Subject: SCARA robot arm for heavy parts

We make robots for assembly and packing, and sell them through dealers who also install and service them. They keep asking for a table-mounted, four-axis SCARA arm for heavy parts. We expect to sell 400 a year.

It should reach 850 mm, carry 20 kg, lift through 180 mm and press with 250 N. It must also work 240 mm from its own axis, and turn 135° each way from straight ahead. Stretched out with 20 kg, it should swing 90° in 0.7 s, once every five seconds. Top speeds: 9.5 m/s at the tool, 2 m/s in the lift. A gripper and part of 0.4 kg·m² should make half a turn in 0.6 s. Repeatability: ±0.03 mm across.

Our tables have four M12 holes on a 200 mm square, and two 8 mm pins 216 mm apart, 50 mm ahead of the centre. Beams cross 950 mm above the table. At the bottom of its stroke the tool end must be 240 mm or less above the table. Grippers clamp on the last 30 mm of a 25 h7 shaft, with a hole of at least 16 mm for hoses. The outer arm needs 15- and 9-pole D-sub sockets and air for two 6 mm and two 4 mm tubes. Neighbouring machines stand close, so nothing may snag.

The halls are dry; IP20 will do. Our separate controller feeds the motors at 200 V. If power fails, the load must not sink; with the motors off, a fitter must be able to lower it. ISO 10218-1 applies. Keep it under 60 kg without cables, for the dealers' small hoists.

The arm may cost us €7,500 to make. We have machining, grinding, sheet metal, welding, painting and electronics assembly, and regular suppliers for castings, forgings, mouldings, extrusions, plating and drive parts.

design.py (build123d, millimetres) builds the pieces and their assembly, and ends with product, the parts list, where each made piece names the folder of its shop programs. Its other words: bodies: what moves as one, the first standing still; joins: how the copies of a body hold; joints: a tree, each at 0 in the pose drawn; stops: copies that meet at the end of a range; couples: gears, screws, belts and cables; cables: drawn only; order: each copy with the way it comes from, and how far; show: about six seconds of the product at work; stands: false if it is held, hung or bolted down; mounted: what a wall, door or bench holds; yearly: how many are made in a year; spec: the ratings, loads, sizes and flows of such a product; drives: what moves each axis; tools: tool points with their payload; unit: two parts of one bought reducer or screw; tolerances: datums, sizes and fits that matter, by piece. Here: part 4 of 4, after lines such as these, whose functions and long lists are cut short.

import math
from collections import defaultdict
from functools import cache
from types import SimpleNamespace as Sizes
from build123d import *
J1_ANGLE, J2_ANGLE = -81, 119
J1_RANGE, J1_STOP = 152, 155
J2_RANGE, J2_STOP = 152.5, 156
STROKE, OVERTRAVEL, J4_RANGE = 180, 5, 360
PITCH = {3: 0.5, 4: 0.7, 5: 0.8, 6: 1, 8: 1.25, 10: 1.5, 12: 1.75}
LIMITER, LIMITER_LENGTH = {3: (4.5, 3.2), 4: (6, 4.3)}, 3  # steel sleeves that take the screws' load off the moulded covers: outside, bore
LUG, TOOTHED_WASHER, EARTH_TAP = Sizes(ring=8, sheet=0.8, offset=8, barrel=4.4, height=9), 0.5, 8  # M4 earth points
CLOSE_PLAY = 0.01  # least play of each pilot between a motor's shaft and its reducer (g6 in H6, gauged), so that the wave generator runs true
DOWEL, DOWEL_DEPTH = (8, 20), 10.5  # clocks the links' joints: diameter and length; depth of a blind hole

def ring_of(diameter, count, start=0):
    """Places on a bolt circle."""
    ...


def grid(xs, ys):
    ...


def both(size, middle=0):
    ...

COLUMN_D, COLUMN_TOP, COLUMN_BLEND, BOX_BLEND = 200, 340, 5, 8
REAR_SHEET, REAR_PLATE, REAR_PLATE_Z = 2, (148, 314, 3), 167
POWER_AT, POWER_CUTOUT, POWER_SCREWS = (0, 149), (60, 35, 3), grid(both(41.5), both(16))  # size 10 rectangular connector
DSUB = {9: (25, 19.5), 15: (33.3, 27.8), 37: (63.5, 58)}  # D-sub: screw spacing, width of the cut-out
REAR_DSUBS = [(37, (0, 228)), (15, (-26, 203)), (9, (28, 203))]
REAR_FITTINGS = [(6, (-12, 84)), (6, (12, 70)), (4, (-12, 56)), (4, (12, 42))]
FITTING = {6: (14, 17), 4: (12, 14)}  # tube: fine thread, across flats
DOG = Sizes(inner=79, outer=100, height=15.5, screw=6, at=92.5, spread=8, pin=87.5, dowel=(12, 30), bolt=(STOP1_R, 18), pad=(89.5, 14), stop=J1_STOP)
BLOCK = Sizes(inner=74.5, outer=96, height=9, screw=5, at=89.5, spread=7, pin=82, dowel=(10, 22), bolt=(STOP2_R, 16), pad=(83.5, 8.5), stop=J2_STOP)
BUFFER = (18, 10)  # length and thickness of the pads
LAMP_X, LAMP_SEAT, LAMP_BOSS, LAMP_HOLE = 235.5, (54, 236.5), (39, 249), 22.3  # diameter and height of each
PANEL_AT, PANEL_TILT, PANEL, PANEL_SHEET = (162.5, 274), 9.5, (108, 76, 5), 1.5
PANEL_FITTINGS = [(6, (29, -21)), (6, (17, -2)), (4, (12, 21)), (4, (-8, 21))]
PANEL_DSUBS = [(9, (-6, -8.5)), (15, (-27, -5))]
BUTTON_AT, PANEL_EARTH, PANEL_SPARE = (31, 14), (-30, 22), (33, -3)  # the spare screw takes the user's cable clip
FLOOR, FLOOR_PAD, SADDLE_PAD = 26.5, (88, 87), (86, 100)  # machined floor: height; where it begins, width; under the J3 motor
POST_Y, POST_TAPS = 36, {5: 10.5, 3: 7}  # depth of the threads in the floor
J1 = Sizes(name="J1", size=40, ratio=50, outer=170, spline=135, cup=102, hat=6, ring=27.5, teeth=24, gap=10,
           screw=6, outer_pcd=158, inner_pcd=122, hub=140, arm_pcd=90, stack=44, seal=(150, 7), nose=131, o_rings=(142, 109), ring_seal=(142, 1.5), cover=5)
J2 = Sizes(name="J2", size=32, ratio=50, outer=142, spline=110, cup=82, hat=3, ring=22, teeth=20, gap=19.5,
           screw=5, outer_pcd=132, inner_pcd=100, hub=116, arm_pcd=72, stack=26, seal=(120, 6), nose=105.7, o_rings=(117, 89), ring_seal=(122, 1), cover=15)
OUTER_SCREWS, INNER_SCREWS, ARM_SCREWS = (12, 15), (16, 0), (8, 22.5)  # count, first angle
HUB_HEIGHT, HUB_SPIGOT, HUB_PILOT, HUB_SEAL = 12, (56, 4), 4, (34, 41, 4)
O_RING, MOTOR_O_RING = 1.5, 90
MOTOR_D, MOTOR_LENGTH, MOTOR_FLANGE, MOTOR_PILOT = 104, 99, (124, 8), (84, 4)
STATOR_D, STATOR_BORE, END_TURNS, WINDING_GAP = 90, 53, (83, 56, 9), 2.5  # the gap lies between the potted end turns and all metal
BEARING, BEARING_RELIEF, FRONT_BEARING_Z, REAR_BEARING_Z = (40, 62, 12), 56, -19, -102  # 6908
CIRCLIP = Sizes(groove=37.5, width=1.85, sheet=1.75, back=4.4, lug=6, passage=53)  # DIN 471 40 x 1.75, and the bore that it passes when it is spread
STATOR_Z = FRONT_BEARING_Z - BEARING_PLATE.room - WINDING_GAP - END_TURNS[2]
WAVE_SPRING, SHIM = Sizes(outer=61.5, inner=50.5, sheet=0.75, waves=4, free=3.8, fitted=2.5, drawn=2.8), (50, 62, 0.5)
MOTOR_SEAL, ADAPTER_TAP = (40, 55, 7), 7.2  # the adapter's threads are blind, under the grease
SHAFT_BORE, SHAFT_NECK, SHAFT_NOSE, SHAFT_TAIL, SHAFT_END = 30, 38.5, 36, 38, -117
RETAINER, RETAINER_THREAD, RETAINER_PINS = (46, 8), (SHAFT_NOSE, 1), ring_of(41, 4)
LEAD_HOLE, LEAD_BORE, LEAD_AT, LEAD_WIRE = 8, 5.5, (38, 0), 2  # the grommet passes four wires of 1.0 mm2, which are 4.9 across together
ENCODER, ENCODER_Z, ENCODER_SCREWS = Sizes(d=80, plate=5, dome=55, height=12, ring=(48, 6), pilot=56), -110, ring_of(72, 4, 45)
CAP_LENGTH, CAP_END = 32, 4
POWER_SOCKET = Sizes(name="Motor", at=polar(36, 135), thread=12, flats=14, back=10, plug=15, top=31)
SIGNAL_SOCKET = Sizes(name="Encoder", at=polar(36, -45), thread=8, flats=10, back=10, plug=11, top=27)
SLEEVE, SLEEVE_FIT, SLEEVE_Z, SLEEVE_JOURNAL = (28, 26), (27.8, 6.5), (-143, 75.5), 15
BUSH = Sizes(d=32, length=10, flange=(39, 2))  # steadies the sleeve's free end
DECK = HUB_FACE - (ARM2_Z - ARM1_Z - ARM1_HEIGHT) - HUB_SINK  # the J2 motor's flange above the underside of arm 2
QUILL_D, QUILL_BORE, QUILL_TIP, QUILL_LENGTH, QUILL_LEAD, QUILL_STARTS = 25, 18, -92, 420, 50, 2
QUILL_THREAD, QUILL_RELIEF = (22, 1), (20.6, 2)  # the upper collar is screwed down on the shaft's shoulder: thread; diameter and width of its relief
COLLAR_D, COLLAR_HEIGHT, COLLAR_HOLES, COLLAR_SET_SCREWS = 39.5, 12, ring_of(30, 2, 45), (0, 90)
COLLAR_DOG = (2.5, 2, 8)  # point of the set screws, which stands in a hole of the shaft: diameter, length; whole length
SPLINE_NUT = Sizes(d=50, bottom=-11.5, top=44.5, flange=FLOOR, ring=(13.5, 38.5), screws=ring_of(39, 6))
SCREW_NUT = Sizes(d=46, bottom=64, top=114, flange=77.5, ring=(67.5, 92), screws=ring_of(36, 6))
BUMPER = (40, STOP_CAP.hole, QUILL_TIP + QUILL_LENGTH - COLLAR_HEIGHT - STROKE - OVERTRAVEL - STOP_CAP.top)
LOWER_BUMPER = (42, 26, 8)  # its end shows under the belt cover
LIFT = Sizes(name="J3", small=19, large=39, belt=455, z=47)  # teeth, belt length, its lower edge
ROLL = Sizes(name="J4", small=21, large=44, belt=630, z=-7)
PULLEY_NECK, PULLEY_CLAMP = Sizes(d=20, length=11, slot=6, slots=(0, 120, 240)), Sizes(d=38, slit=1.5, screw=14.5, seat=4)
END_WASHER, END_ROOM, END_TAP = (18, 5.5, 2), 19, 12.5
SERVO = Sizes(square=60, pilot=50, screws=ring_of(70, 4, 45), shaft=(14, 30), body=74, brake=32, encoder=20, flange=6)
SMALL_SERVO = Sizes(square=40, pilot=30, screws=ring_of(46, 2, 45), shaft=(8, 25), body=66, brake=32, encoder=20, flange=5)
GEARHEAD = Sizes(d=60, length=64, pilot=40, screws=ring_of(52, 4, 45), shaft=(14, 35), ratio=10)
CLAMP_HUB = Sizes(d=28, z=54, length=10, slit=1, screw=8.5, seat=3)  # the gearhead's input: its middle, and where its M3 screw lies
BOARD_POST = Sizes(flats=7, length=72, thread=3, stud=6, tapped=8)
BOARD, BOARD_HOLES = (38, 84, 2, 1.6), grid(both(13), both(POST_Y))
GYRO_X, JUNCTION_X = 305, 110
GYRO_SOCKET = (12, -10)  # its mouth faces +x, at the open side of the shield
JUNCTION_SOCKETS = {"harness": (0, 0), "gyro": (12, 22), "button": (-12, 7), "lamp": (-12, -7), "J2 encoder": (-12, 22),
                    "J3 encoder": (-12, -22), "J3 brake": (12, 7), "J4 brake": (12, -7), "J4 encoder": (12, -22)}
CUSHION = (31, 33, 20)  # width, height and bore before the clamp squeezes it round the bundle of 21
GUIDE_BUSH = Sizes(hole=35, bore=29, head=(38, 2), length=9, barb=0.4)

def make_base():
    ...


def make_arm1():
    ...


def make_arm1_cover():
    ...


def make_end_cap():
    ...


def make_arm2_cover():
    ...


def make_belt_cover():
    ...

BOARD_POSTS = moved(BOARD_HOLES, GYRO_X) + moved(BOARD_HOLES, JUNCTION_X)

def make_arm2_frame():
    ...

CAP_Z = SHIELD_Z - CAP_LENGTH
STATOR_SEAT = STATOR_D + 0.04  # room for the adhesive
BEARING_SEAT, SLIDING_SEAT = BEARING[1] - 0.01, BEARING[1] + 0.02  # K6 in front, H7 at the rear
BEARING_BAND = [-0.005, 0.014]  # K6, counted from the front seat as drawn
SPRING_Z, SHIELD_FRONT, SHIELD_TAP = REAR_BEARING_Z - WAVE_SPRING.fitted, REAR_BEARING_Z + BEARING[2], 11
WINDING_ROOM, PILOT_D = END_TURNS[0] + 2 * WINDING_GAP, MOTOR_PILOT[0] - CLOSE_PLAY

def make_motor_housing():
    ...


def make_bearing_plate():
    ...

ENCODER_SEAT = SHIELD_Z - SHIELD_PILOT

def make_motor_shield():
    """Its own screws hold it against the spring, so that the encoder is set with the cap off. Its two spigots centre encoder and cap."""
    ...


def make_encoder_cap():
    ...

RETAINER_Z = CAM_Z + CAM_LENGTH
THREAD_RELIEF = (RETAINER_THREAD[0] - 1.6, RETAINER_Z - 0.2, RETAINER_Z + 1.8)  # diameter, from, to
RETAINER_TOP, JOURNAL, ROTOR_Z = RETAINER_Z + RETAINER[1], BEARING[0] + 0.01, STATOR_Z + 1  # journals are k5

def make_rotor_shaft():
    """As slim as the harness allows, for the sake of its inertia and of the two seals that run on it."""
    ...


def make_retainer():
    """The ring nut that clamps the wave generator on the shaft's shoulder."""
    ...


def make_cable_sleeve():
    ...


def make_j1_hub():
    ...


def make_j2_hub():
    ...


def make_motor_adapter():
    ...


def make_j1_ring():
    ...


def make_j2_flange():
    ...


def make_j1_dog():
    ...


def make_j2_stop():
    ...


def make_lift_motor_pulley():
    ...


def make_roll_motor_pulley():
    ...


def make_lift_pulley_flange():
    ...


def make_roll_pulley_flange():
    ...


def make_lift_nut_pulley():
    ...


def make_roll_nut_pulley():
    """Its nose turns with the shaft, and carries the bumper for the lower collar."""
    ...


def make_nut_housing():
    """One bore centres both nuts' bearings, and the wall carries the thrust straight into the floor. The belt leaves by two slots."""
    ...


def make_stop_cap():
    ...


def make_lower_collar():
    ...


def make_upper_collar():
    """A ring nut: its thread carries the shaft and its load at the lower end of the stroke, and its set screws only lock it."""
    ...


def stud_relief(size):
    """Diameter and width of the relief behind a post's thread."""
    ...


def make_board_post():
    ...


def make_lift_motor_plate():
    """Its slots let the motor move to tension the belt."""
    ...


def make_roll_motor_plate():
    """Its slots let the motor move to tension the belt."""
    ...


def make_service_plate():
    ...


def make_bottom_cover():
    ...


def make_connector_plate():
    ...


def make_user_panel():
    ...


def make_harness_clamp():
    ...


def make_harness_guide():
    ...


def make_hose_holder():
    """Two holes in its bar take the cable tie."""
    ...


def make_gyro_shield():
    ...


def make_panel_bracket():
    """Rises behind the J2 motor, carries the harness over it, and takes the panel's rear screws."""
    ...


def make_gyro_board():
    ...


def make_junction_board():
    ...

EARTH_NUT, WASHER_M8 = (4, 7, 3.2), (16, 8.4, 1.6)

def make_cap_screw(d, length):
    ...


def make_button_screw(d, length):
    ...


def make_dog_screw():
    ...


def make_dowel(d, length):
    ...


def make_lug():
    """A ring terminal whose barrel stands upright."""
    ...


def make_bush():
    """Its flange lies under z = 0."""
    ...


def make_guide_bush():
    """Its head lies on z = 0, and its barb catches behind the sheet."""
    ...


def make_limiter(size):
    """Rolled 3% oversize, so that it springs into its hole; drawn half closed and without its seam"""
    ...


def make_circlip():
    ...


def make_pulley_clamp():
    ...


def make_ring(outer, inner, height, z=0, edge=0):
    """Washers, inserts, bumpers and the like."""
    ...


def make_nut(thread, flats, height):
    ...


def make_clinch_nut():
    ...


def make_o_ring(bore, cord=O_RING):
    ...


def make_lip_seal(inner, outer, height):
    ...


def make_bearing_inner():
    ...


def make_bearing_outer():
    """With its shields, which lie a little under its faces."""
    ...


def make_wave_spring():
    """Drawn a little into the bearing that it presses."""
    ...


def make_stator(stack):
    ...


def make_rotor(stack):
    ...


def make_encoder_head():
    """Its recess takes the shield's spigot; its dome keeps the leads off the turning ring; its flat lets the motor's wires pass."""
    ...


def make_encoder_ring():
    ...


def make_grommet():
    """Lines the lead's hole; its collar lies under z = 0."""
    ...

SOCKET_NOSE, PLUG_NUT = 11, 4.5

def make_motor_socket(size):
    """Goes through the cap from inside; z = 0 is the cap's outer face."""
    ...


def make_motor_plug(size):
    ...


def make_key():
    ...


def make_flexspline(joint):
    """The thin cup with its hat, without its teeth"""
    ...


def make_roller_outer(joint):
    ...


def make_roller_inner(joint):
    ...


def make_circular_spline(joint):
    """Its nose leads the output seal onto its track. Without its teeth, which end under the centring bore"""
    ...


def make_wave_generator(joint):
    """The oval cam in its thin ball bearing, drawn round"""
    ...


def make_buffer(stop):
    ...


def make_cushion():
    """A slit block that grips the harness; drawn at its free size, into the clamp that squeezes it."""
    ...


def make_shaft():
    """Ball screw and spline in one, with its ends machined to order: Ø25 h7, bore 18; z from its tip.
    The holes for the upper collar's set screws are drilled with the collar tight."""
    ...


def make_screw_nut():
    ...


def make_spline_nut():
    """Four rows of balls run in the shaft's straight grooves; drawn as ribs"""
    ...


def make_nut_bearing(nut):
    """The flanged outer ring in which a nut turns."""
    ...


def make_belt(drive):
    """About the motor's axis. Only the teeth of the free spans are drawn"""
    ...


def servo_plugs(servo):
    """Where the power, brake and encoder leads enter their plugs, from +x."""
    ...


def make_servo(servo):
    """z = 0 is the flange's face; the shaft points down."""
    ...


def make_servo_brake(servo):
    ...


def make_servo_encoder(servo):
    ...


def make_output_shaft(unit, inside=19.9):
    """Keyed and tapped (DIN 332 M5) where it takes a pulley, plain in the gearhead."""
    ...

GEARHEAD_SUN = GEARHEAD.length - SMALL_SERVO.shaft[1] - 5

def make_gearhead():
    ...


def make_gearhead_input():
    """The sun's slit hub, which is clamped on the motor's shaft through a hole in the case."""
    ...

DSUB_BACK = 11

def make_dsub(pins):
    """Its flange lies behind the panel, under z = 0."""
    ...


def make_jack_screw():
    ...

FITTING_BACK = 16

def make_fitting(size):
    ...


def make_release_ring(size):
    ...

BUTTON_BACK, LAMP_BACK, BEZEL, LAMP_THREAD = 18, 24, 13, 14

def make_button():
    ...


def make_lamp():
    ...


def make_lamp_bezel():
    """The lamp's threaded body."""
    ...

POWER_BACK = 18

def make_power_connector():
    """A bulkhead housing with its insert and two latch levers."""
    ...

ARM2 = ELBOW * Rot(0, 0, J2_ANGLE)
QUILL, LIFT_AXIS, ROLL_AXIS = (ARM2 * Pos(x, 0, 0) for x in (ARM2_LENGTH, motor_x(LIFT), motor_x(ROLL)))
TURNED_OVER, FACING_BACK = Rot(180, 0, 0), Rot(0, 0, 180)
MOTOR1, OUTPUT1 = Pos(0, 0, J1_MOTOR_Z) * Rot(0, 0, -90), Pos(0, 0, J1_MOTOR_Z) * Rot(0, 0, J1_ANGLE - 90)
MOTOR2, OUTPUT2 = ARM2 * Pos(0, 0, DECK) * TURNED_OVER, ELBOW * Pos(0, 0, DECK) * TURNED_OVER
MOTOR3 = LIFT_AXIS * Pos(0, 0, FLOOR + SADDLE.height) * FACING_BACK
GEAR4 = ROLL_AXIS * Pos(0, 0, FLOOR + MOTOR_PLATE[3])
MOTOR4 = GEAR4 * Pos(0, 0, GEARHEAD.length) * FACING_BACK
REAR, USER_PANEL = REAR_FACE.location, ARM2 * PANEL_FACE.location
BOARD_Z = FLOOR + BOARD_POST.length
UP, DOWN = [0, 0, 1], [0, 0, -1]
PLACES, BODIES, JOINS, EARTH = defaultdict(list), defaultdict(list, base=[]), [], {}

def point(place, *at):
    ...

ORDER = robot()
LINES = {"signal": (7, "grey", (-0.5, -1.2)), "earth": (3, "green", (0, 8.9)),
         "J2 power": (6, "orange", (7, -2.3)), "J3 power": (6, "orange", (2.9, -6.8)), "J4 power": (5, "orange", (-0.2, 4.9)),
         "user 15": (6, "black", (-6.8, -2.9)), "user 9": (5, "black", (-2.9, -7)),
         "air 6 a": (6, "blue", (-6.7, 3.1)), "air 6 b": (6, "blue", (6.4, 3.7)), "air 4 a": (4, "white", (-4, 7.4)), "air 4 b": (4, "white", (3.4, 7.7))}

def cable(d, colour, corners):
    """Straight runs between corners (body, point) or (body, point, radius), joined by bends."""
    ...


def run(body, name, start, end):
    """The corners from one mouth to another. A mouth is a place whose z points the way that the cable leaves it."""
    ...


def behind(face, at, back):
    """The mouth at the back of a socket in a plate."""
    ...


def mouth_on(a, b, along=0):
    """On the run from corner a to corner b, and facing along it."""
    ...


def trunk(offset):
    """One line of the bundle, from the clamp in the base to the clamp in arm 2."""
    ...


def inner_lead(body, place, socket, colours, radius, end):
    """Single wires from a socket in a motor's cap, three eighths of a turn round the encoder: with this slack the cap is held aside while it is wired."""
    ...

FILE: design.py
def harness():
    rear_dsub, top_dsub, air = dict(REAR_DSUBS), dict(PANEL_DSUBS), ["air 6 a", "air 6 b", "air 4 a", "air 4 b"]

    def power_pin(x, dy=0):
        return behind(REAR, (x, POWER_AT[1] + dy), POWER_BACK - REAR_SHEET)

    def signal_pin(x):
        return behind(REAR, (x, rear_dsub[37][1]), DSUB_BACK)

    def plug(place, socket):
        return behind(place, socket.at, socket.top - CAP_Z)

    def servo_plug(place, servo, k):
        return place * Pos(*servo_plugs(servo)[k]) * Rot(0, 90, 0)

    def on_board(name):
        x, y = JUNCTION_SOCKETS[name]
        return ARM2 * Pos(JUNCTION_X + x, y, BOARD_Z + BOARD[3])

    in_base = {"signal": signal_pin(-4), "earth": EARTH["plate"][2], "J2 power": power_pin(4), "J3 power": power_pin(-13), "J4 power": power_pin(-4),
               **{f"user {pins}": behind(REAR, rear_dsub[pins], DSUB_BACK) for pins in top_dsub},
               **{name: behind(REAR, at, FITTING_BACK - REAR_SHEET) for name, (_, at) in zip(air, REAR_FITTINGS)}}
    in_arm2 = {"signal": on_board("harness"), "earth": EARTH["arm 2"][0], "J2 power": plug(MOTOR2, POWER_SOCKET),
               "J3 power": servo_plug(MOTOR3, SERVO, 0), "J4 power": servo_plug(MOTOR4, SMALL_SERVO, 0),
               **{f"user {pins}": behind(USER_PANEL, at, DSUB_BACK) for pins, at in PANEL_DSUBS},
               **{name: behind(USER_PANEL, at, FITTING_BACK - PANEL_SHEET) for name, (_, at) in zip(air, PANEL_FITTINGS)}}
    cables = []
    for name, (d, colour, offset) in LINES.items():
        corners = trunk(offset)
        first = run("base", name, mouth_on(*corners[:2]) * TURNED_OVER, in_base[name])[:0:-1]
        last = run("arm 2", name, mouth_on(*corners[:-3:-1]) * TURNED_OVER, in_arm2[name])[1:]
        if name == "earth":  # it is looped through the screw in arm 1, and tied to the bundle beside the clamp
            cables.append(cable(d, colour, first + corners[1:6] + run("arm 1", "earth in", mouth_on(*corners[5:7], 65), EARTH["arm 1"][0])[1:]))
            out = run("arm 1", "earth out", mouth_on(corners[6], corners[5], 20), EARTH["arm 1"][1])[:0:-1]
            cables.append(cable(d, colour, out + corners[6:-1] + last))
        else:
            cables.append(cable(d, colour, first + corners[1:-1] + last))

    gyro = ARM2 * Pos(GYRO_X + GYRO_SOCKET[0] + 6, GYRO_SOCKET[1], BOARD_Z + BOARD[3] + 2.5) * Rot(0, 90, 0)
    lamp = ARM2 * Pos(LAMP_X - 9, 0, LAMP_BOSS[1] - LAMP_BACK + 3) * Rot(0, -90, 0)
    leads = [("base", "J1 power", 6, "orange", plug(MOTOR1, POWER_SOCKET), power_pin(13)),
             ("base", "J1 encoder", 4, "grey", plug(MOTOR1, SIGNAL_SOCKET), signal_pin(16)),
             ("base", "earth pin", 3, "green", power_pin(24, -10), EARTH["plate"][0]),
             ("base", "earth screw", 3, "green", EARTH["plate"][1], EARTH["base"][0]),
             ("arm 2", "panel earth", 3, "green", EARTH["arm 2"][1], EARTH["panel"][0])]
    leads += [("arm 2", name, d, colour, on_board(name), end) for name, d, colour, end in (
        ("J2 encoder", 4, "grey", plug(MOTOR2, SIGNAL_SOCKET)), ("gyro", 4, "grey", gyro), ("lamp", 3, "black", lamp),
        ("J3 brake", 3, "black", servo_plug(MOTOR3, SERVO, 1)), ("J3 encoder", 4, "grey", servo_plug(MOTOR3, SERVO, 2)),
        ("J4 brake", 3, "black", servo_plug(MOTOR4, SMALL_SERVO, 1)), ("J4 encoder", 4, "grey", servo_plug(MOTOR4, SMALL_SERVO, 2)),
        ("button", 3, "black", behind(USER_PANEL, BUTTON_AT, BUTTON_BACK - PANEL_SHEET)))]
    cables += [cable(d, colour, run(body, name, start, end)) for body, name, d, colour, start, end in leads]

    # inside the hollow motors
    for body, place, joint in (("base", MOTOR1, J1), ("arm 2", MOTOR2, J2)):
        cables += inner_lead(body, place, POWER_SOCKET, ("red", "white", "black", "green"), LEAD_AT[0], STATOR_Z - joint.stack - END_TURNS[2])
        cables += inner_lead(body, place, SIGNAL_SOCKET, ("red", "grey"), ENCODER.d / 2 - 4, ENCODER_SEAT - ENCODER.plate)  # supply pair and data pair
    return cables


def copies(name, piece):
    return [place * piece for place in PLACES[name]]


if __name__ == "__main__":
    assembly = Compound(children=[
        *copies("Base", make_base()),  # Base
        *copies("Service plate", make_service_plate()),  # Service plate
        *copies("Connector plate", make_connector_plate()),  # Connector plate
        *copies("Bottom cover", make_bottom_cover()),  # Bottom cover
        *copies("Harness clamp", make_harness_clamp()),  # Harness clamp
        *copies("Harness guide", make_harness_guide()),  # Harness guide
        *copies("J1 ring", make_j1_ring()),  # J1 ring
        *copies("J1 motor adapter", make_motor_adapter()),  # J1 motor adapter
        *copies("J1 hub", make_j1_hub()),  # J1 hub
        *copies("Motor housing", make_motor_housing()),  # Motor housing
        *copies("Bearing plate", make_bearing_plate()),  # Bearing plate
        *copies("Motor shield", make_motor_shield()),  # Motor shield
        *copies("Encoder cap", make_encoder_cap()),  # Encoder cap
        *copies("Rotor shaft", make_rotor_shaft()),  # Rotor shaft
        *copies("Wave generator retainer", make_retainer()),  # Wave generator retainer
        *copies("Cable sleeve", make_cable_sleeve()),  # Cable sleeve
        *copies("Arm 1", make_arm1()),  # Arm 1
        *copies("Arm 1 cover", make_arm1_cover()),  # Arm 1 cover
        *copies("End cap", make_end_cap()),  # End cap
        *copies("J1 dog", make_j1_dog()),  # J1 dog
        *copies("J2 stop", make_j2_stop()),  # J2 stop
        *copies("J2 hub", make_j2_hub()),  # J2 hub
        *copies("J2 flange", make_j2_flange()),  # J2 flange
        *copies("Arm 2 frame", make_arm2_frame()),  # Arm 2 frame
        *copies("Arm 2 cover", make_arm2_cover()),  # Arm 2 cover
        *copies("Belt cover", make_belt_cover()),  # Belt cover
        *copies("J3 motor plate", make_lift_motor_plate()),  # J3 motor plate
        *copies("J4 motor plate", make_roll_motor_plate()),  # J4 motor plate
        *copies("Nut housing", make_nut_housing()),  # Nut housing
        *copies("Stop cap", make_stop_cap()),  # Stop cap
        *copies("Board post", make_board_post()),  # Board post
        *copies("J3 motor pulley", make_lift_motor_pulley()),  # J3 motor pulley
        *copies("J3 pulley flange", make_lift_pulley_flange()),  # J3 pulley flange
        *copies("J3 nut pulley", make_lift_nut_pulley()),  # J3 nut pulley
        *copies("J4 motor pulley", make_roll_motor_pulley()),  # J4 motor pulley
        *copies("J4 pulley flange", make_roll_pulley_flange()),  # J4 pulley flange
        *copies("J4 nut pulley", make_roll_nut_pulley()),  # J4 nut pulley
        *copies("Upper collar", make_upper_collar()),  # Upper collar
        *copies("Lower collar", make_lower_collar()),  # Lower collar
        *copies("Panel bracket", make_panel_bracket()),  # Panel bracket
        *copies("User panel", make_user_panel()),  # User panel
        *copies("Hose holder", make_hose_holder()),  # Hose holder
        *copies("Gyro board", make_gyro_board()),  # Gyro board
        *copies("Gyro shield", make_gyro_shield()),  # Gyro shield
        *copies("Junction board", make_junction_board()),  # Junction board
        *copies("J1 stator", make_stator(J1.stack)),  # J1 stator
        *copies("J1 magnet ring", make_rotor(J1.stack)),  # J1 magnet ring
        *copies("J1 flexspline", make_flexspline(J1)),  # J1 flexspline
        *copies("J1 roller outer ring", make_roller_outer(J1)),  # J1 roller outer ring
        *copies("J1 roller inner ring", make_roller_inner(J1)),  # J1 roller inner ring
        *copies("J1 circular spline", make_circular_spline(J1)),  # J1 circular spline
        *copies("J1 wave generator", make_wave_generator(J1)),  # J1 wave generator
        *copies("J1 hat O-ring", make_o_ring(J1.o_rings[0])),  # J1 hat O-ring
        *copies("J1 hub O-ring", make_o_ring(J1.o_rings[1])),  # J1 hub O-ring
        *copies("J1 flange O-ring", make_o_ring(*J1.ring_seal)),  # J1 flange O-ring
        *copies("J1 seal", make_lip_seal(J1.spline, *J1.seal)),  # J1 seal
        *copies("J2 stator", make_stator(J2.stack)),  # J2 stator
        *copies("J2 magnet ring", make_rotor(J2.stack)),  # J2 magnet ring
        *copies("J2 flexspline", make_flexspline(J2)),  # J2 flexspline
        *copies("J2 roller outer ring", make_roller_outer(J2)),  # J2 roller outer ring
        *copies("J2 roller inner ring", make_roller_inner(J2)),  # J2 roller inner ring
        *copies("J2 circular spline", make_circular_spline(J2)),  # J2 circular spline
        *copies("J2 wave generator", make_wave_generator(J2)),  # J2 wave generator
        *copies("J2 hat O-ring", make_o_ring(J2.o_rings[0])),  # J2 hat O-ring
        *copies("J2 hub O-ring", make_o_ring(J2.o_rings[1])),  # J2 hub O-ring
        *copies("J2 flange O-ring", make_o_ring(*J2.ring_seal)),  # J2 flange O-ring
        *copies("J2 seal", make_lip_seal(J2.spline, *J2.seal)),  # J2 seal
        *copies("Motor seal", make_lip_seal(*MOTOR_SEAL)),  # Motor seal
        *copies("Hub seal", make_lip_seal(*HUB_SEAL)),  # Hub seal
        *copies("Motor O-ring", make_o_ring(MOTOR_O_RING)),  # Motor O-ring
        *copies("Wave spring", make_wave_spring()),  # Wave spring
        *copies("Spring shim", make_ring(SHIM[1] - 0.1, SHIM[0], SHIM[2])),  # Spring shim
        *copies("Circlip", make_circlip()),  # Circlip
        *copies("Lead grommet", make_grommet()),  # Lead grommet
        *copies("Sleeve bush", make_bush()),  # Sleeve bush
        *copies("Guide bush", make_guide_bush()),  # Guide bush
        *copies("Dog screw", make_dog_screw()),  # Dog screw
        *copies("Earth lug", make_lug()),  # Earth lug
        *copies("Toothed washer", make_ring(LUG.ring, 4.3, TOOTHED_WASHER)),  # Toothed washer
        *copies("Bearing inner ring", make_bearing_inner()),  # Bearing inner ring
        *copies("Bearing outer ring", make_bearing_outer()),  # Bearing outer ring
        *copies("Encoder head", make_encoder_head()),  # Encoder head
        *copies("Encoder ring", make_encoder_ring()),  # Encoder ring
        *copies("Motor socket", make_motor_socket(POWER_SOCKET)),  # Motor socket
        *copies("Motor plug", make_motor_plug(POWER_SOCKET)),  # Motor plug
        *copies("Encoder socket", make_motor_socket(SIGNAL_SOCKET)),  # Encoder socket
        *copies("Encoder plug", make_motor_plug(SIGNAL_SOCKET)),  # Encoder plug
        *copies("Key", make_key()),  # Key
        *copies("Stop buffer", make_buffer(DOG)),  # Stop buffer
        *copies("J2 stop buffer", make_buffer(BLOCK)),  # J2 stop buffer
        *copies("Dowel 8x20", make_dowel(*DOWEL)),  # Dowel 8x20
        *copies("Dowel 10x22", make_dowel(*BLOCK.dowel)),  # Dowel 10x22
        *copies("Dowel 12x30", make_dowel(*DOG.dowel)),  # Dowel 12x30
        *copies("J3 motor", make_servo(SERVO)),  # J3 motor
        *copies("J3 brake", make_servo_brake(SERVO)),  # J3 brake
        *copies("J3 encoder", make_servo_encoder(SERVO)),  # J3 encoder
        *copies("J3 motor shaft", make_output_shaft(SERVO)),  # J3 motor shaft
        *copies("J4 motor", make_servo(SMALL_SERVO)),  # J4 motor
        *copies("J4 brake", make_servo_brake(SMALL_SERVO)),  # J4 brake
        *copies("J4 encoder", make_servo_encoder(SMALL_SERVO)),  # J4 encoder
        *copies("J4 motor shaft", make_output_shaft(SMALL_SERVO)),  # J4 motor shaft
        *copies("J4 gearhead", make_gearhead()),  # J4 gearhead
        *copies("J4 gearhead output", make_output_shaft(GEARHEAD, GEARHEAD_SUN - 0.1)),  # J4 gearhead output
        *copies("J4 gearhead input", make_gearhead_input()),  # J4 gearhead input
        *copies("J3 belt", make_belt(LIFT)),  # J3 belt
        *copies("J4 belt", make_belt(ROLL)),  # J4 belt
        *copies("Pulley clamp", make_pulley_clamp()),  # Pulley clamp
        *copies("End washer", make_ring(*END_WASHER)),  # End washer
        *copies("Shaft", make_shaft()),  # Shaft
        *copies("Screw nut", make_screw_nut()),  # Screw nut
        *copies("Screw nut bearing", make_nut_bearing(SCREW_NUT)),  # Screw nut bearing
        *copies("Spline nut", make_spline_nut()),  # Spline nut
        *copies("Spline nut bearing", make_nut_bearing(SPLINE_NUT)),  # Spline nut bearing
        *copies("Clamp cushion", make_cushion()),  # Clamp cushion
        *copies("Bumper", make_ring(*BUMPER)),  # Bumper
        *copies("Lower bumper", make_ring(*LOWER_BUMPER)),  # Lower bumper
        *copies("Power connector", make_power_connector()),  # Power connector
        *copies("D-sub 9", make_dsub(9)),  # D-sub 9
        *copies("D-sub 15", make_dsub(15)),  # D-sub 15
        *copies("D-sub 37", make_dsub(37)),  # D-sub 37
        *copies("Jack screw", make_jack_screw()),  # Jack screw
        *copies("Air fitting 6", make_fitting(6)),  # Air fitting 6
        *copies("Release ring 6", make_release_ring(6)),  # Release ring 6
        *copies("Air fitting 4", make_fitting(4)),  # Air fitting 4
        *copies("Release ring 4", make_release_ring(4)),  # Release ring 4
        *copies("Panel nut M14", make_nut(*FITTING[6], 4)),  # Panel nut M14
        *copies("Panel nut M12", make_nut(*FITTING[4], 4)),  # Panel nut M12
        *copies("Panel nut M8", make_nut(SIGNAL_SOCKET.thread, SIGNAL_SOCKET.flats, 4)),  # Panel nut M8
        *copies("Panel nut M22", make_nut(22, 26, 5)),  # Panel nut M22
        *copies("Brake release button", make_button()),  # Brake release button
        *copies("Lamp", make_lamp()),  # Lamp
        *copies("Lamp bezel", make_lamp_bezel()),  # Lamp bezel
        *copies("Clinch nut", make_clinch_nut()),  # Clinch nut
        *copies("Insert M4", make_ring(5, 4, 8, -8)),  # Insert M4
        *copies("Limiter M3", make_limiter(3)),  # Limiter M3
        *copies("Limiter M4", make_limiter(4)),  # Limiter M4
        *copies("Washer M5", make_ring(10, 5.3, 1)),  # Washer M5
        *copies("Washer M8", make_ring(*WASHER_M8)),  # Washer M8
        *copies("Earth nut", make_nut(*EARTH_NUT)),  # Earth nut
        *copies("Screw M3x10", make_cap_screw(3, 10)),  # Screw M3x10
        *copies("Screw M3x50", make_cap_screw(3, 50)),  # Screw M3x50
        *copies("Screw M4x10", make_cap_screw(4, 10)),  # Screw M4x10
        *copies("Screw M4x12", make_cap_screw(4, 12)),  # Screw M4x12
        *copies("Screw M4x20", make_cap_screw(4, 20)),  # Screw M4x20
        *copies("Screw M4x80", make_cap_screw(4, 80)),  # Screw M4x80
        *copies("Screw M5x12", make_cap_screw(5, 12)),  # Screw M5x12
        *copies("Screw M5x14", make_cap_screw(5, 14)),  # Screw M5x14
        *copies("Screw M5x16", make_cap_screw(5, 16)),  # Screw M5x16
        *copies("Screw M5x35", make_cap_screw(5, 35)),  # Screw M5x35
        *copies("Screw M5x55", make_cap_screw(5, 55)),  # Screw M5x55
        *copies("Screw M6x20", make_cap_screw(6, 20)),  # Screw M6x20
        *copies("Screw M6x40", make_cap_screw(6, 40)),  # Screw M6x40
        *copies("Screw M6x45", make_cap_screw(6, 45)),  # Screw M6x45
        *copies("Screw M8x22", make_cap_screw(8, 22)),  # Screw M8x22
        *copies("Screw M8x30", make_cap_screw(8, 30)),  # Screw M8x30
        *copies("Screw M10x12", make_cap_screw(10, 12)),  # Screw M10x12
        *copies("Screw M12x12", make_cap_screw(12, 12)),  # Screw M12x12
        *copies("Button screw M3x8", make_button_screw(3, 8)),  # Button screw M3x8
        *copies("Button screw M4x8", make_button_screw(4, 8)),  # Button screw M4x8
        *copies("Button screw M4x10", make_button_screw(4, 10)),  # Button screw M4x10
        *copies("Button screw M4x12", make_button_screw(4, 12)),  # Button screw M4x12
        *copies("Button screw M4x20", make_button_screw(4, 20)),  # Button screw M4x20
    ])


def made(folder, material, finish, **more):
    return {"folder": folder, "material": material, "finish": finish, **more}


def bought(name, finish, grams, **more):
    return {"bought": name, "finish": finish, "grams": grams, **more}


def thread(male, d, pitch, points, z0, z1):
    return [{"male": male, "d": d, "pitch": pitch, "from": [x, y, z0], "to": [x, y, z1]} for x, y in points]


def tapped(d, points, z, depth):
    return thread(False, d, PITCH[d], points, z, z + depth)


def post_threads(size):
    return thread(True, size.thread, PITCH[size.thread], [(0, 0)], -size.stud, -stud_relief(size)[1]) + tapped(size.thread, [(0, 0)], size.length, -size.tapped)


def reducer_name(joint):
    return f"hollow strain wave reducer size {joint.size}, {joint.ratio}:1, high-torque hat type, with crossed roller bearing"


def fitting_name(size):
    return f"bulkhead push-in fitting for tube {size}, M{FITTING[size][0]}x1"


def lip_seal(inner, outer, height, compound):
    """FKM with a PTFE-faced lip on the motor shafts, whose tracks run at up to 10 m/s."""
    lip = ", PTFE-faced low-friction lip" if compound == "FKM" else ""
    return bought(f"lip seal {compound} {inner} x {outer} x {height}{lip}", "black rubber", round(outer * height / 45), material="rubber " + compound)


def hard_dowel(stop, grams):
    return bought("hardened dowel pin ISO 8734 A {} m6 x {}, 58 HRC".format(*stop.dowel), "steel", grams)


def limiter(size, grams):
    return bought("rolled steel compression limiter M{}, {} x {} x {}".format(size, *LIMITER[size], LIMITER_LENGTH), "zinc steel", grams)


def end_thread(unit):
    return tapped(5, [(0, 0)], -unit.shaft[1], END_TAP)


def dsub(pins, grams):
    return bought(f"D-sub socket for crimp contacts, {pins} poles, 5 A", "#8b8a80 zinc steel", grams, threads=tapped(3, grid(both(DSUB[pins][0] / 2), [0]), 0, -4.5))


def panel_nut(d, grams, height=4):
    return bought(f"panel nut M{d}x1", "nickel brass", grams, threads=thread(False, d, 1, [(0, 0)], 0, height))


def motor_socket(name, size, grams):
    return bought(name.format("rear-mounted panel socket"), "nickel brass", grams, threads=thread(True, size.thread, 1, [(0, 0)], -CAP_END + 1, SOCKET_NOSE))


def motor_plug(name, size, finish, grams):
    return bought(name.format("cable plug"), finish, grams, threads=thread(False, size.thread, 1, [(0, 0)], PLUG_NUT, SOCKET_NOSE))


def urethane(shape, size, grams):
    return bought(f"urethane {shape} 90 Shore A, " + " x ".join(f"{v:g}" for v in size), "black rubber", grams, material="rubber")


def band(d, z, size):
    """The tolerance of a round seat on a piece's own axis."""
    return {"at": [0, 0, z], "d": round(d, 3), "size": size}


def hinge(name, carrier, body, place, **more):
    return {"name": name, "type": "hinge", "on": carrier, "moves": body, "at": point(place, 0, 0, 0), "axis": UP, **more}


J1_MOTOR = f"frameless servo motor {STATOR_D} x {J1.stack} with potted winding, 200 V 750 W 4.1 N m, to 4000 rpm"
J2_MOTOR = f"frameless servo motor {STATOR_D} x {J2.stack} with potted winding, 200 V 600 W 2.2 N m, to 5000 rpm"
J3_MOTOR = "servo motor 60 square, 200 V 400 W 1.27 N m, to 6500 rpm, with 24 V spring-applied brake and batteryless multi-turn absolute encoder"
J4_MOTOR = "servo motor 40 square, 200 V 150 W 0.48 N m, to 6500 rpm, with 24 V spring-applied brake and batteryless multi-turn absolute encoder"
POWER_PLUG, SIGNAL_PLUG = "M12 S-coded {} for crimp contacts, 3 poles and earth, 630 V 16 A", "M8 A-coded {} for crimp contacts, 4 poles, 30 V 4 A"
MOTOR_BEARING = "ball bearing 6908-2Z {} x {} x {}".format(*BEARING)
RING_ENCODER, PILOT_LAMP = f"batteryless multi-turn ring encoder, bore {SHAFT_TAIL}, 5 V", "LED pilot lamp 22 mm, orange, 24 V 0.5 W"
PLANETARY = f"low-backlash planetary gearbox size 60, {GEARHEAD.ratio}:1, 3 arcmin, with clamping input hub"
SCREW_SPLINE = f"ball screw spline {QUILL_D} x {QUILL_LENGTH}, lead {QUILL_LEAD}, {QUILL_STARTS} starts, hollow, with two rotary nuts"
SHAFT_TIP_AT = point(QUILL, 0, 0, QUILL_TIP)

product = {
    "name": "SCARA robot, 850 mm reach, 20 kg",
    "yearly": 400,
    "pieces": {
        "Base": made("base", "aluminium A356", "#e6e6e4 paint"),
        "Service plate": made("service_plate", "steel DC01", "#6b6a66 paint"),
        "Connector plate": made("connector_plate", "steel DC01", "#6b6a66 paint"),
        "Bottom cover": made("bottom_cover", "galvanised steel DX51D", "zinc steel"),
        "Harness clamp": made("harness_clamp", "galvanised steel DX51D", "zinc steel"),
        "Harness guide": made("harness_guide", "galvanised steel DX51D", "zinc steel"),
        "J1 ring": made("j1_ring", "steel C45", "chrome"),
        "J1 motor adapter": made("motor_adapter", "aluminium 6061-T6", "aluminium"),
        "J1 hub": made("j1_hub", "steel C45", "chrome"),
        "Motor housing": made("motor_housing", "aluminium 6061-T6", "black anodised aluminium"),
        "Bearing plate": made("bearing_plate", "galvanised steel DX51D", "zinc steel"),
        "Motor shield": made("motor_shield", "aluminium 6061-T6", "aluminium"),
        "Encoder cap": made("encoder_cap", "aluminium 6061-T6", "black anodised aluminium"),
        "Rotor shaft": made("rotor_shaft", "steel C45", "steel", threads=thread(True, *RETAINER_THREAD, [(0, 0)], RETAINER_TOP, THREAD_RELIEF[2])),
        "Wave generator retainer": made("retainer", "steel C45", "steel", threads=thread(False, *RETAINER_THREAD, [(0, 0)], RETAINER_Z, RETAINER_TOP)),
        "Cable sleeve": made("cable_sleeve", "stainless steel 304", "stainless steel"),
        "Arm 1": made("arm1", "aluminium A356", "#e6e6e4 paint"),
        "Arm 1 cover": made("arm1_cover", "ABS", "#e6e6e4 plastic"),
        "End cap": made("end_cap", "ABS", "#e6e6e4 plastic"),
        "J1 dog": made("j1_dog", "steel C45", "blackened steel"),
        "J2 stop": made("j2_stop", "steel C45", "blackened steel"),
        "J2 hub": made("j2_hub", "steel C45", "chrome"),
        "J2 flange": made("j2_flange", "steel C45", "chrome"),
        "Arm 2 frame": made("arm2_frame", "aluminium A356", "#2f2cb0 paint", threads=tapped(3, BOARD_POSTS, FLOOR, -POST_TAPS[3])),
        "Arm 2 cover": made("arm2_cover", "ABS", "#e6e6e4 plastic"),
        "Belt cover": made("belt_cover", "ABS", "#2f2cb0 plastic"),
        "J3 motor plate": made("lift_motor_plate", "aluminium 6061-T6", "aluminium"),
        "J4 motor plate": made("roll_motor_plate", "mild steel S235", "zinc steel"),
        "Nut housing": made("nut_housing", "aluminium 6061-T6", "aluminium"),
        "Stop cap": made("stop_cap", "steel C45", "blackened steel"),
        "Board post": made("board_post", "brass C360", "brass", threads=post_threads(BOARD_POST)),
        "J3 motor pulley": made("lift_motor_pulley", "aluminium 6061-T6", "aluminium"),
        "J3 pulley flange": made("lift_pulley_flange", "aluminium 6061-T6", "aluminium"),
        "J3 nut pulley": made("lift_nut_pulley", "aluminium 6061-T6", "aluminium"),
        "J4 motor pulley": made("roll_motor_pulley", "aluminium 6061-T6", "aluminium"),
        "J4 pulley flange": made("roll_pulley_flange", "aluminium 6061-T6", "aluminium"),
        "J4 nut pulley": made("roll_nut_pulley", "aluminium 6061-T6", "aluminium"),
        "Upper collar": made("upper_collar", "stainless steel 303", "chrome", threads=thread(False, *QUILL_THREAD, [(0, 0)], 0, COLLAR_HEIGHT)),
        "Lower collar": made("lower_collar", "stainless steel 303", "chrome"),
        "Panel bracket": made("panel_bracket", "aluminium 5052-H32", "aluminium"),
        "User panel": made("user_panel", "steel DC01", "#4a4a46 paint"),
        "Hose holder": made("hose_holder", "steel DC01", "#4a4a46 paint"),
        "Gyro board": made("gyro_board", "FR4", "green"),
        "Gyro shield": made("gyro_shield", "galvanised steel DX51D", "zinc steel"),
        "Junction board": made("junction_board", "FR4", "green"),
        "J1 stator": bought(J1_MOTOR, "copper", 1310),
        "J1 magnet ring": bought(J1_MOTOR, "blackened steel", 215),
        "J1 flexspline": bought(reducer_name(J1), "steel", 470),
        "J1 roller outer ring": bought(reducer_name(J1), "steel", 1070),
        "J1 roller inner ring": bought(reducer_name(J1), "steel", 900, threads=tapped(J1.screw, ring_of(J1.inner_pcd, *INNER_SCREWS), J1.gap + J1.ring, -2 * J1.screw)),
        "J1 circular spline": bought(reducer_name(J1), "steel", 1020),
        "J1 wave generator": bought(reducer_name(J1), "steel", 620),
        "J1 hat O-ring": {"bought": f"ORING {J1.o_rings[0]}x{O_RING}"},
        "J1 hub O-ring": {"bought": f"ORING {J1.o_rings[1]}x{O_RING}"},
        "J1 flange O-ring": {"bought": "ORING {}x{}".format(*J1.ring_seal)},
        "J1 seal": lip_seal(J1.spline, *J1.seal, "NBR"),
        "J2 stator": bought(J2_MOTOR, "copper", 890),
        "J2 magnet ring": bought(J2_MOTOR, "blackened steel", 130),
        "J2 flexspline": bought(reducer_name(J2), "steel", 205),
        "J2 roller outer ring": bought(reducer_name(J2), "steel", 690),
        "J2 roller inner ring": bought(reducer_name(J2), "steel", 540, threads=tapped(J2.screw, ring_of(J2.inner_pcd, *INNER_SCREWS), J2.gap + J2.ring, -2 * J2.screw)),
        "J2 circular spline": bought(reducer_name(J2), "steel", 560),
        "J2 wave generator": bought(reducer_name(J2), "steel", 360),
        "J2 hat O-ring": {"bought": f"ORING {J2.o_rings[0]}x{O_RING}"},
        "J2 hub O-ring": {"bought": f"ORING {J2.o_rings[1]}x{O_RING}"},
        "J2 flange O-ring": {"bought": "ORING {}x{}".format(*J2.ring_seal)},
        "J2 seal": lip_seal(J2.spline, *J2.seal, "NBR"),
        "Motor seal": lip_seal(*MOTOR_SEAL, "FKM"),
        "Hub seal": lip_seal(*HUB_SEAL, "FKM"),
        "Motor O-ring": {"bought": f"ORING {MOTOR_O_RING}x{O_RING}"},
        "Wave spring": bought(f"wave spring washer {WAVE_SPRING.outer} x {WAVE_SPRING.inner} x {WAVE_SPRING.sheet}, free height {WAVE_SPRING.free}, 450 N at {WAVE_SPRING.fitted}",
                              "blackened steel", 5.7, material="spring steel", flexible=True),
        "Spring shim": bought("shim ring DIN 988 {} x {} x {}".format(*SHIM), "steel", 4.1),
        "Circlip": bought(f"circlip DIN 471 {BEARING[0]} x {CIRCLIP.sheet}", "blackened steel", 6, material="spring steel", flexible=True),
        "Lead grommet": bought(f"silicone sleeve grommet {LEAD_HOLE} x {LEAD_BORE}", "black rubber", 0.6, material="silicone"),
        "Sleeve bush": bought(f"flanged plastic plain bearing {SLEEVE[0]} x {BUSH.d} x {BUSH.length}", "dark grey plastic", 3.9),

        "Guide bush": bought(f"nylon snap bushing for hole {GUIDE_BUSH.hole}, bore {GUIDE_BUSH.bore}", "black plastic", 3.5, material="PA6"),
        "Dog screw": bought("dog point set screw ISO 4028 M4x8, 45H", "blackened steel", 0.5, threads=thread(True, 4, PITCH[4], [(0, 0)], 0, COLLAR_DOG[1] - COLLAR_DOG[2])),
        "Earth lug": bought("angled ring terminal M4, 1.5 mm2, tinned copper", "zinc steel", 0.8),
        "Toothed washer": bought("toothed washer DIN 6798 A 4.3", "zinc steel", 0.1),
        "Bearing inner ring": bought(MOTOR_BEARING, "steel", 42),
        "Bearing outer ring": bought(MOTOR_BEARING, "steel", 70),
        "Encoder head": bought(RING_ENCODER, "green plastic", 32),
        "Encoder ring": bought(RING_ENCODER, "steel", 32),
        "Motor socket": motor_socket(POWER_PLUG, POWER_SOCKET, 14),
        "Motor plug": motor_plug(POWER_PLUG, POWER_SOCKET, "black plastic", 12),
        "Encoder socket": motor_socket(SIGNAL_PLUG, SIGNAL_SOCKET, 6),
        "Encoder plug": motor_plug(SIGNAL_PLUG, SIGNAL_SOCKET, "grey plastic", 5),
        "Key": bought("parallel key DIN 6885-3 5 x 3 x 12", "steel", 1.3),
        "Stop buffer": urethane("pad", (*BUFFER, DOG.pad[1]), 3),
        "J2 stop buffer": urethane("pad", (*BUFFER, BLOCK.pad[1]), 1.8),
        "Dowel 8x20": {"bought": "ISO2338 8x20"},
        "Dowel 10x22": hard_dowel(BLOCK, 13.4),
        "Dowel 12x30": hard_dowel(DOG, 26.4),
        "J3 motor": bought(J3_MOTOR, "black paint", 1090),
        "J3 brake": bought(J3_MOTOR, "dark grey paint", 420),
        "J3 encoder": bought(J3_MOTOR, "black plastic", 130),
        "J3 motor shaft": bought(J3_MOTOR, "steel", 60, threads=end_thread(SERVO)),
        "J4 motor": bought(J4_MOTOR, "black paint", 480),
        "J4 brake": bought(J4_MOTOR, "dark grey paint", 230),
        "J4 encoder": bought(J4_MOTOR, "black plastic", 70),
        "J4 motor shaft": bought(J4_MOTOR, "steel", 18),
        "J4 gearhead": bought(PLANETARY, "aluminium", 760, threads=tapped(5, GEARHEAD.screws, 0, 9) + tapped(4, SMALL_SERVO.screws, GEARHEAD.length, -9)),
        "J4 gearhead output": bought(PLANETARY, "steel", 83, threads=end_thread(GEARHEAD)),
        "J4 gearhead input": bought(PLANETARY, "steel", 60, threads=[{"male": False, "d": 3, "pitch": PITCH[3], "from": [CLAMP_HUB.screw, -CLAMP_HUB.slit / 2, CLAMP_HUB.z],
                                                                      "to": [CLAMP_HUB.screw, -10, CLAMP_HUB.z]}]),
        "J3 belt": bought(f"toothed belt 16 AT5 {LIFT.belt}", "black rubber", 25, material="rubber"),
        "J4 belt": bought(f"toothed belt 16 AT5 {ROLL.belt}", "black rubber", 34, material="rubber"),
        "Pulley clamp": bought(f"slit clamp collar {PULLEY_NECK.d} x {PULLEY_CLAMP.d} x {PULLEY_NECK.length}, aluminium 7075, for M5", "aluminium", 22,
                               threads=[{"male": False, "d": 5, "pitch": PITCH[5], "from": [PULLEY_CLAMP.screw, -PULLEY_CLAMP.slit / 2, PULLEY_NECK.length / 2],
                                         "to": [PULLEY_CLAMP.screw, -12, PULLEY_NECK.length / 2]}]),
        "End washer": bought("large washer ISO 7094 M5, {} x {} x {}".format(*END_WASHER), "zinc steel", 3.6),
        "Shaft": bought(SCREW_SPLINE, "chrome", 720, threads=thread(True, *QUILL_THREAD, [(0, 0)], QUILL_LENGTH, QUILL_LENGTH - COLLAR_HEIGHT + QUILL_RELIEF[1])),
        "Screw nut": bought(SCREW_SPLINE, "steel", 400, threads=tapped(4, SCREW_NUT.screws, SCREW_NUT.bottom, 9)),
        "Screw nut bearing": bought(SCREW_SPLINE, "steel", 430),
        "Spline nut": bought(SCREW_SPLINE, "steel", 520, threads=tapped(4, SPLINE_NUT.screws, SPLINE_NUT.bottom, 9)),
        "Spline nut bearing": bought(SCREW_SPLINE, "steel", 390),
        "Clamp cushion": bought("slit cable cushion {} x {}, bore {}, self-adhesive".format(*CUSHION), "black rubber", 10, material="rubber"),
        "Bumper": urethane("buffer ring", BUMPER, 9),
        "Lower bumper": urethane("buffer ring", LOWER_BUMPER, 8),
        "Power connector": bought("rectangular bulkhead connector size 10, 18 poles and earth, 500 V 16 A, two latches", "grey paint", 210),
        "D-sub 9": dsub(9, 8),
        "D-sub 15": dsub(15, 11),
        "D-sub 37": dsub(37, 22),
        "Jack screw": bought("D-sub jack screw M3 x 6", "nickel brass", 1, threads=thread(True, 3, PITCH[3], [(0, 0)], 0, -6)),
        "Air fitting 6": bought(fitting_name(6), "#8b8a80 nickel brass", 24, threads=thread(True, FITTING[6][0], 1, [(0, 0)], 0, -FITTING_BACK)),
        "Release ring 6": bought(fitting_name(6), "#3f6fc4 plastic", 0.3),
        "Air fitting 4": bought(fitting_name(4), "#8b8a80 nickel brass", 16, threads=thread(True, FITTING[4][0], 1, [(0, 0)], 0, -FITTING_BACK)),
        "Release ring 4": bought(fitting_name(4), "white plastic", 0.3),
        "Panel nut M14": panel_nut(14, 3),
        "Panel nut M12": panel_nut(12, 1.9),
        "Panel nut M8": panel_nut(8, 1.2),
        "Panel nut M22": panel_nut(22, 6, 5),
        "Brake release button": bought("push button 12 mm, normally open, 36 V 2 A", "white plastic", 9, threads=thread(True, 12, 1, [(0, 0)], 0, -BUTTON_BACK)),
        "Lamp": bought(PILOT_LAMP, "#c8400f plastic", 12),
        "Lamp bezel": bought(PILOT_LAMP, "chrome", 22, threads=thread(True, 22, 1, [(0, 0)], 0, -LAMP_THREAD)),
        "Clinch nut": {"bought": "CLINCH M4"},
        "Insert M4": {"bought": "INSERT M4x8"},
        "Limiter M3": limiter(3, 0.2),
        "Limiter M4": limiter(4, 0.3),
        "Washer M5": {"bought": "ISO7089 M5"},
        "Washer M8": {"bought": "ISO7089 M8"},
        "Earth nut": {"bought": "ISO4032 M4"},
        "Screw M3x10": {"bought": "ISO4762 M3x10"},
        "Screw M3x50": {"bought": "ISO4762 M3x50"},
        "Screw M4x10": {"bought": "ISO4762 M4x10"},
        "Screw M4x12": {"bought": "ISO4762 M4x12"},
        "Screw M4x20": {"bought": "ISO4762 M4x20"},
        "Screw M4x80": {"bought": "ISO4762 M4x80"},
        "Screw M5x12": {"bought": "ISO4762 M5x12"},
        "Screw M5x14": {"bought": "ISO4762 M5x14"},
        "Screw M5x16": {"bought": "ISO4762 M5x16"},
        "Screw M5x35": {"bought": "ISO4762 M5x35"},
        "Screw M5x55": {"bought": "ISO4762 M5x55"},
        "Screw M6x20": {"bought": "ISO4762 M6x20"},
        "Screw M6x40": {"bought": "ISO4762 M6x40"},
        "Screw M6x45": {"bought": "ISO4762 M6x45"},
        "Screw M8x22": {"bought": "ISO4762 M8x22"},
        "Screw M8x30": {"bought": "ISO4762 M8x30"},
        "Screw M10x12": {"bought": "ISO4762 M10x12"},
        "Screw M12x12": {"bought": "ISO4762 M12x12"},
        "Button screw M3x8": {"bought": "ISO7380 M3x8"},
        "Button screw M4x8": {"bought": "ISO7380 M4x8"},
        "Button screw M4x10": {"bought": "ISO7380 M4x10"},
        "Button screw M4x12": {"bought": "ISO7380 M4x12"},
        "Button screw M4x20": {"bought": "ISO7380 M4x20"},
    },
    # The wave generators sit rigidly on the motors' shafts, so these seats centre them in the reducers.
    "tolerances": {
        "J1 motor adapter": {"features": [band(MOTOR_PILOT[0], J1.gap / 2, "H6")]},
        "Arm 2 frame": {"features": [band(MOTOR_PILOT[0], DECK - J2.gap / 2, "H6")]},
        "Motor housing": {"features": [band(PILOT_D, MOTOR_PILOT[1] / 2, "h6"), band(STATOR_SEAT, SHIELD_FRONT, "H6"),
                                       band(BEARING_SEAT, FRONT_BEARING_Z + BEARING[2] / 2, BEARING_BAND)]},
        "Motor shield": {"features": [band(STATOR_SEAT - CLOSE_PLAY, (SHIELD_FRONT - MOTOR_LENGTH) / 2, "h6")]},
    },
    "bodies": BODIES,
    "joins": JOINS,
    "joints": [
        hinge("J1", "base", "arm 1", Pos(0, 0, COLUMN_TOP), range=[-J1_RANGE - J1_ANGLE, J1_RANGE - J1_ANGLE]),
        hinge("J2", "arm 1", "arm 2", ARM2, range=[-J2_RANGE - J2_ANGLE, J2_RANGE - J2_ANGLE]),
        hinge("J4", "arm 2", "spline nut", QUILL, range=[-J4_RANGE, J4_RANGE]),
        {"name": "J3", "type": "slide", "on": "spline nut", "moves": "shaft", "at": point(QUILL, 0, 0, 0), "axis": UP, "range": [-STROKE - OVERTRAVEL, OVERTRAVEL]},
        hinge("J1 rotor", "base", "J1 rotor", MOTOR1),
        hinge("J2 rotor", "arm 2", "J2 rotor", MOTOR2),
        hinge("screw nut", "arm 2", "screw nut", QUILL * Pos(0, 0, SCREW_NUT.flange)),
        hinge("J3 rotor", "arm 2", "J3 rotor", MOTOR3),
        hinge("J4 pulley", "arm 2", "J4 pulley", GEAR4),
        hinge("J4 rotor", "arm 2", "J4 rotor", MOTOR4),
    ],
    # The ranges of J1 and J2 are the controller's; their buffers meet the stop bolts at J1_STOP and J2_STOP. J3's range includes its overtravel.
    # The buffers take 10 and 6 J: an arm that is jogged or pushed, with 20 kg at up to 50 and 75 degrees a second. A faster one is stopped before them:
    # the controller's safety-rated speed monitor keeps each axis under the ramp on which it can brake, about 115 and 75 degrees long from full speed with 20 kg.
    "stops": [{"joint": "J3", "at": OVERTRAVEL, "between": ["Lower collar-1", "Lower bumper-1"]},
              {"joint": "J3", "at": -STROKE - OVERTRAVEL, "between": ["Upper collar-1", "Bumper-1"]}],
    # The flexsplines stand with the motors and the circular splines are the outputs: one more than the catalogue's ratio.
    "couples": [
        {"follows": "J1 rotor", "drive": "J1", "ratio": J1.ratio + 1, "between": ["J1 wave generator-1", "J1 circular spline-1"], "unit": True},
        {"follows": "J2 rotor", "drive": "J2", "ratio": -J2.ratio - 1, "between": ["J2 wave generator-1", "J2 circular spline-1"], "unit": True},
        # The screw nut also turns with J4, one to one, so that a roll doesn't lift the shaft; a couple has one drive
        {"follows": "screw nut", "drive": "J3", "ratio": -360 / QUILL_LEAD, "between": ["Screw nut-1", "Shaft-1"], "unit": True},
        {"follows": "J3 rotor", "drive": "screw nut", "between": ["J3 motor pulley-1", "J3 nut pulley-1"], "belt": "J3 belt-1"},
        {"follows": "J4 pulley", "drive": "J4", "between": ["J4 motor pulley-1", "J4 nut pulley-1"], "belt": "J4 belt-1"},
        {"follows": "J4 rotor", "drive": "J4 pulley", "ratio": GEARHEAD.ratio, "between": ["J4 gearhead input-1", "J4 gearhead output-1"], "unit": True},
    ],
    # Motor torque x ratio x efficiency (0.8 strain wave, 0.9 screw and gearhead); peak is three times that, on J4 what the belt bears.
    # On J1 and J2 the two fast seals take their share first: 0.22 N m is allowed, as for plain lips, which leaves 158 and 81 N m; theirs take about half.
    # At these speeds the wave generators turn at 4000 and 4800 rpm, the limits of their sizes on grease, and bear peaks of 523 and 281 N m.
    # The screw nut turns at 2820 rpm, and its motor at 5790, or 6370 while it also follows J4.
    "drives": [
        {"joint": "J1", "by": ["J1 stator-1", "J1 magnet ring-1"], "rated": 155, "peak": 460, "speed": 470, "brake": False},
        {"joint": "J2", "by": ["J2 stator-1", "J2 magnet ring-1"], "rated": 78, "peak": 230, "speed": 564, "brake": False},
        {"joint": "J3", "by": ["J3 motor-1", "J3 motor shaft-1"], "rated": 290, "peak": 870, "speed": 2350, "brake": True, "with": "J4"},
        {"joint": "J4", "by": ["J4 motor-1", "J4 motor shaft-1"], "rated": 9, "peak": 19, "speed": 1700, "brake": True},
    ],
    "tools": [{"on": "Shaft-1", "at": SHAFT_TIP_AT, "payload_kg": 20}],
    # Rails, all from the controller, which has their breaker, fuses and overload trips. On an emergency stop or a power cut its amplifiers brake
    # the axes down their ramps, on the energy that they take back; then its stop circuit cuts them, shorts the windings and opens the brakes' relays:
    #   motors, 200 V three-phase, by the power connector (16 A a pin), one amplifier and one cable each:
    #     J1 5.6 A, 15.7 A peak, and J2 4.4 A, 12 A peak, 4 x 1.0 mm2 right to the stator; J3 2.6 A, 9 A peak, 4 x 0.75; J4 1.6 A, 5 A peak, 4 x 0.5
    #   24 V 1 A, by the 37-pole D-sub and the signal cable to the junction board: J3 and J4 brake, 0.3 A each, from their own
    #     relays or through the release button and two diodes; the lamp, 20 mA, from the motors-on output; these return by a core of their own.
    #     In a power cut the battery pack plugs in here instead: it feeds the button and the 5 V, but not the relays' lines
    #   5 V 0.6 A, made from the 24 V on the junction board: the encoders of J2, J3 and J4 and the gyro board, on one RS-485 pair;
    #     J1's encoder has its own lead, 5 V 0.15 A from the controller
    #   earth, 1.5 mm2: from the power connector to the plate's stud, from there to the base's own screw, and along the harness to the screws
    #     of arm 1 and arm 2 and the panel's stud; and a core in each motor cable
    #   user lines: 15 and 9 poles, 30 V 1 A, and two tubes each of 6 and 4 mm, 0.59 MPa, from the rear plate to the panel
    # Each line is drawn as one round cable without its plugs at the boards, and the encoder's lead in a hollow motor as two pairs
    "cables": harness(),
    "order": ORDER,
    "show": [
        {"move": {"J1": 25, "J2": -75, "J4": 60}, "seconds": 1},
        {"move": {"J3": -STROKE}, "seconds": 0.6},
        {"move": {"J3": 0}, "seconds": 0.5},
        {"move": {"J1": 160, "J2": -190, "J4": -300}, "seconds": 1.6},
        {"move": {"J3": -STROKE}, "seconds": 0.6},
        {"move": {"J3": 0}, "seconds": 0.5},
        {"move": {"J1": 0, "J2": 0, "J4": 0}, "seconds": 1.5},
    ],
    "stands": False,
    "mounted": ["Base-1"],
    "spec": {"grams": 49000, "volts": 200, "ip": 20, "mates": [["Base-1", "holes 200"]],
             "loads": [{"on": "Shaft-1", "newtons": 250, "way": UP, "at": SHAFT_TIP_AT}]},
}
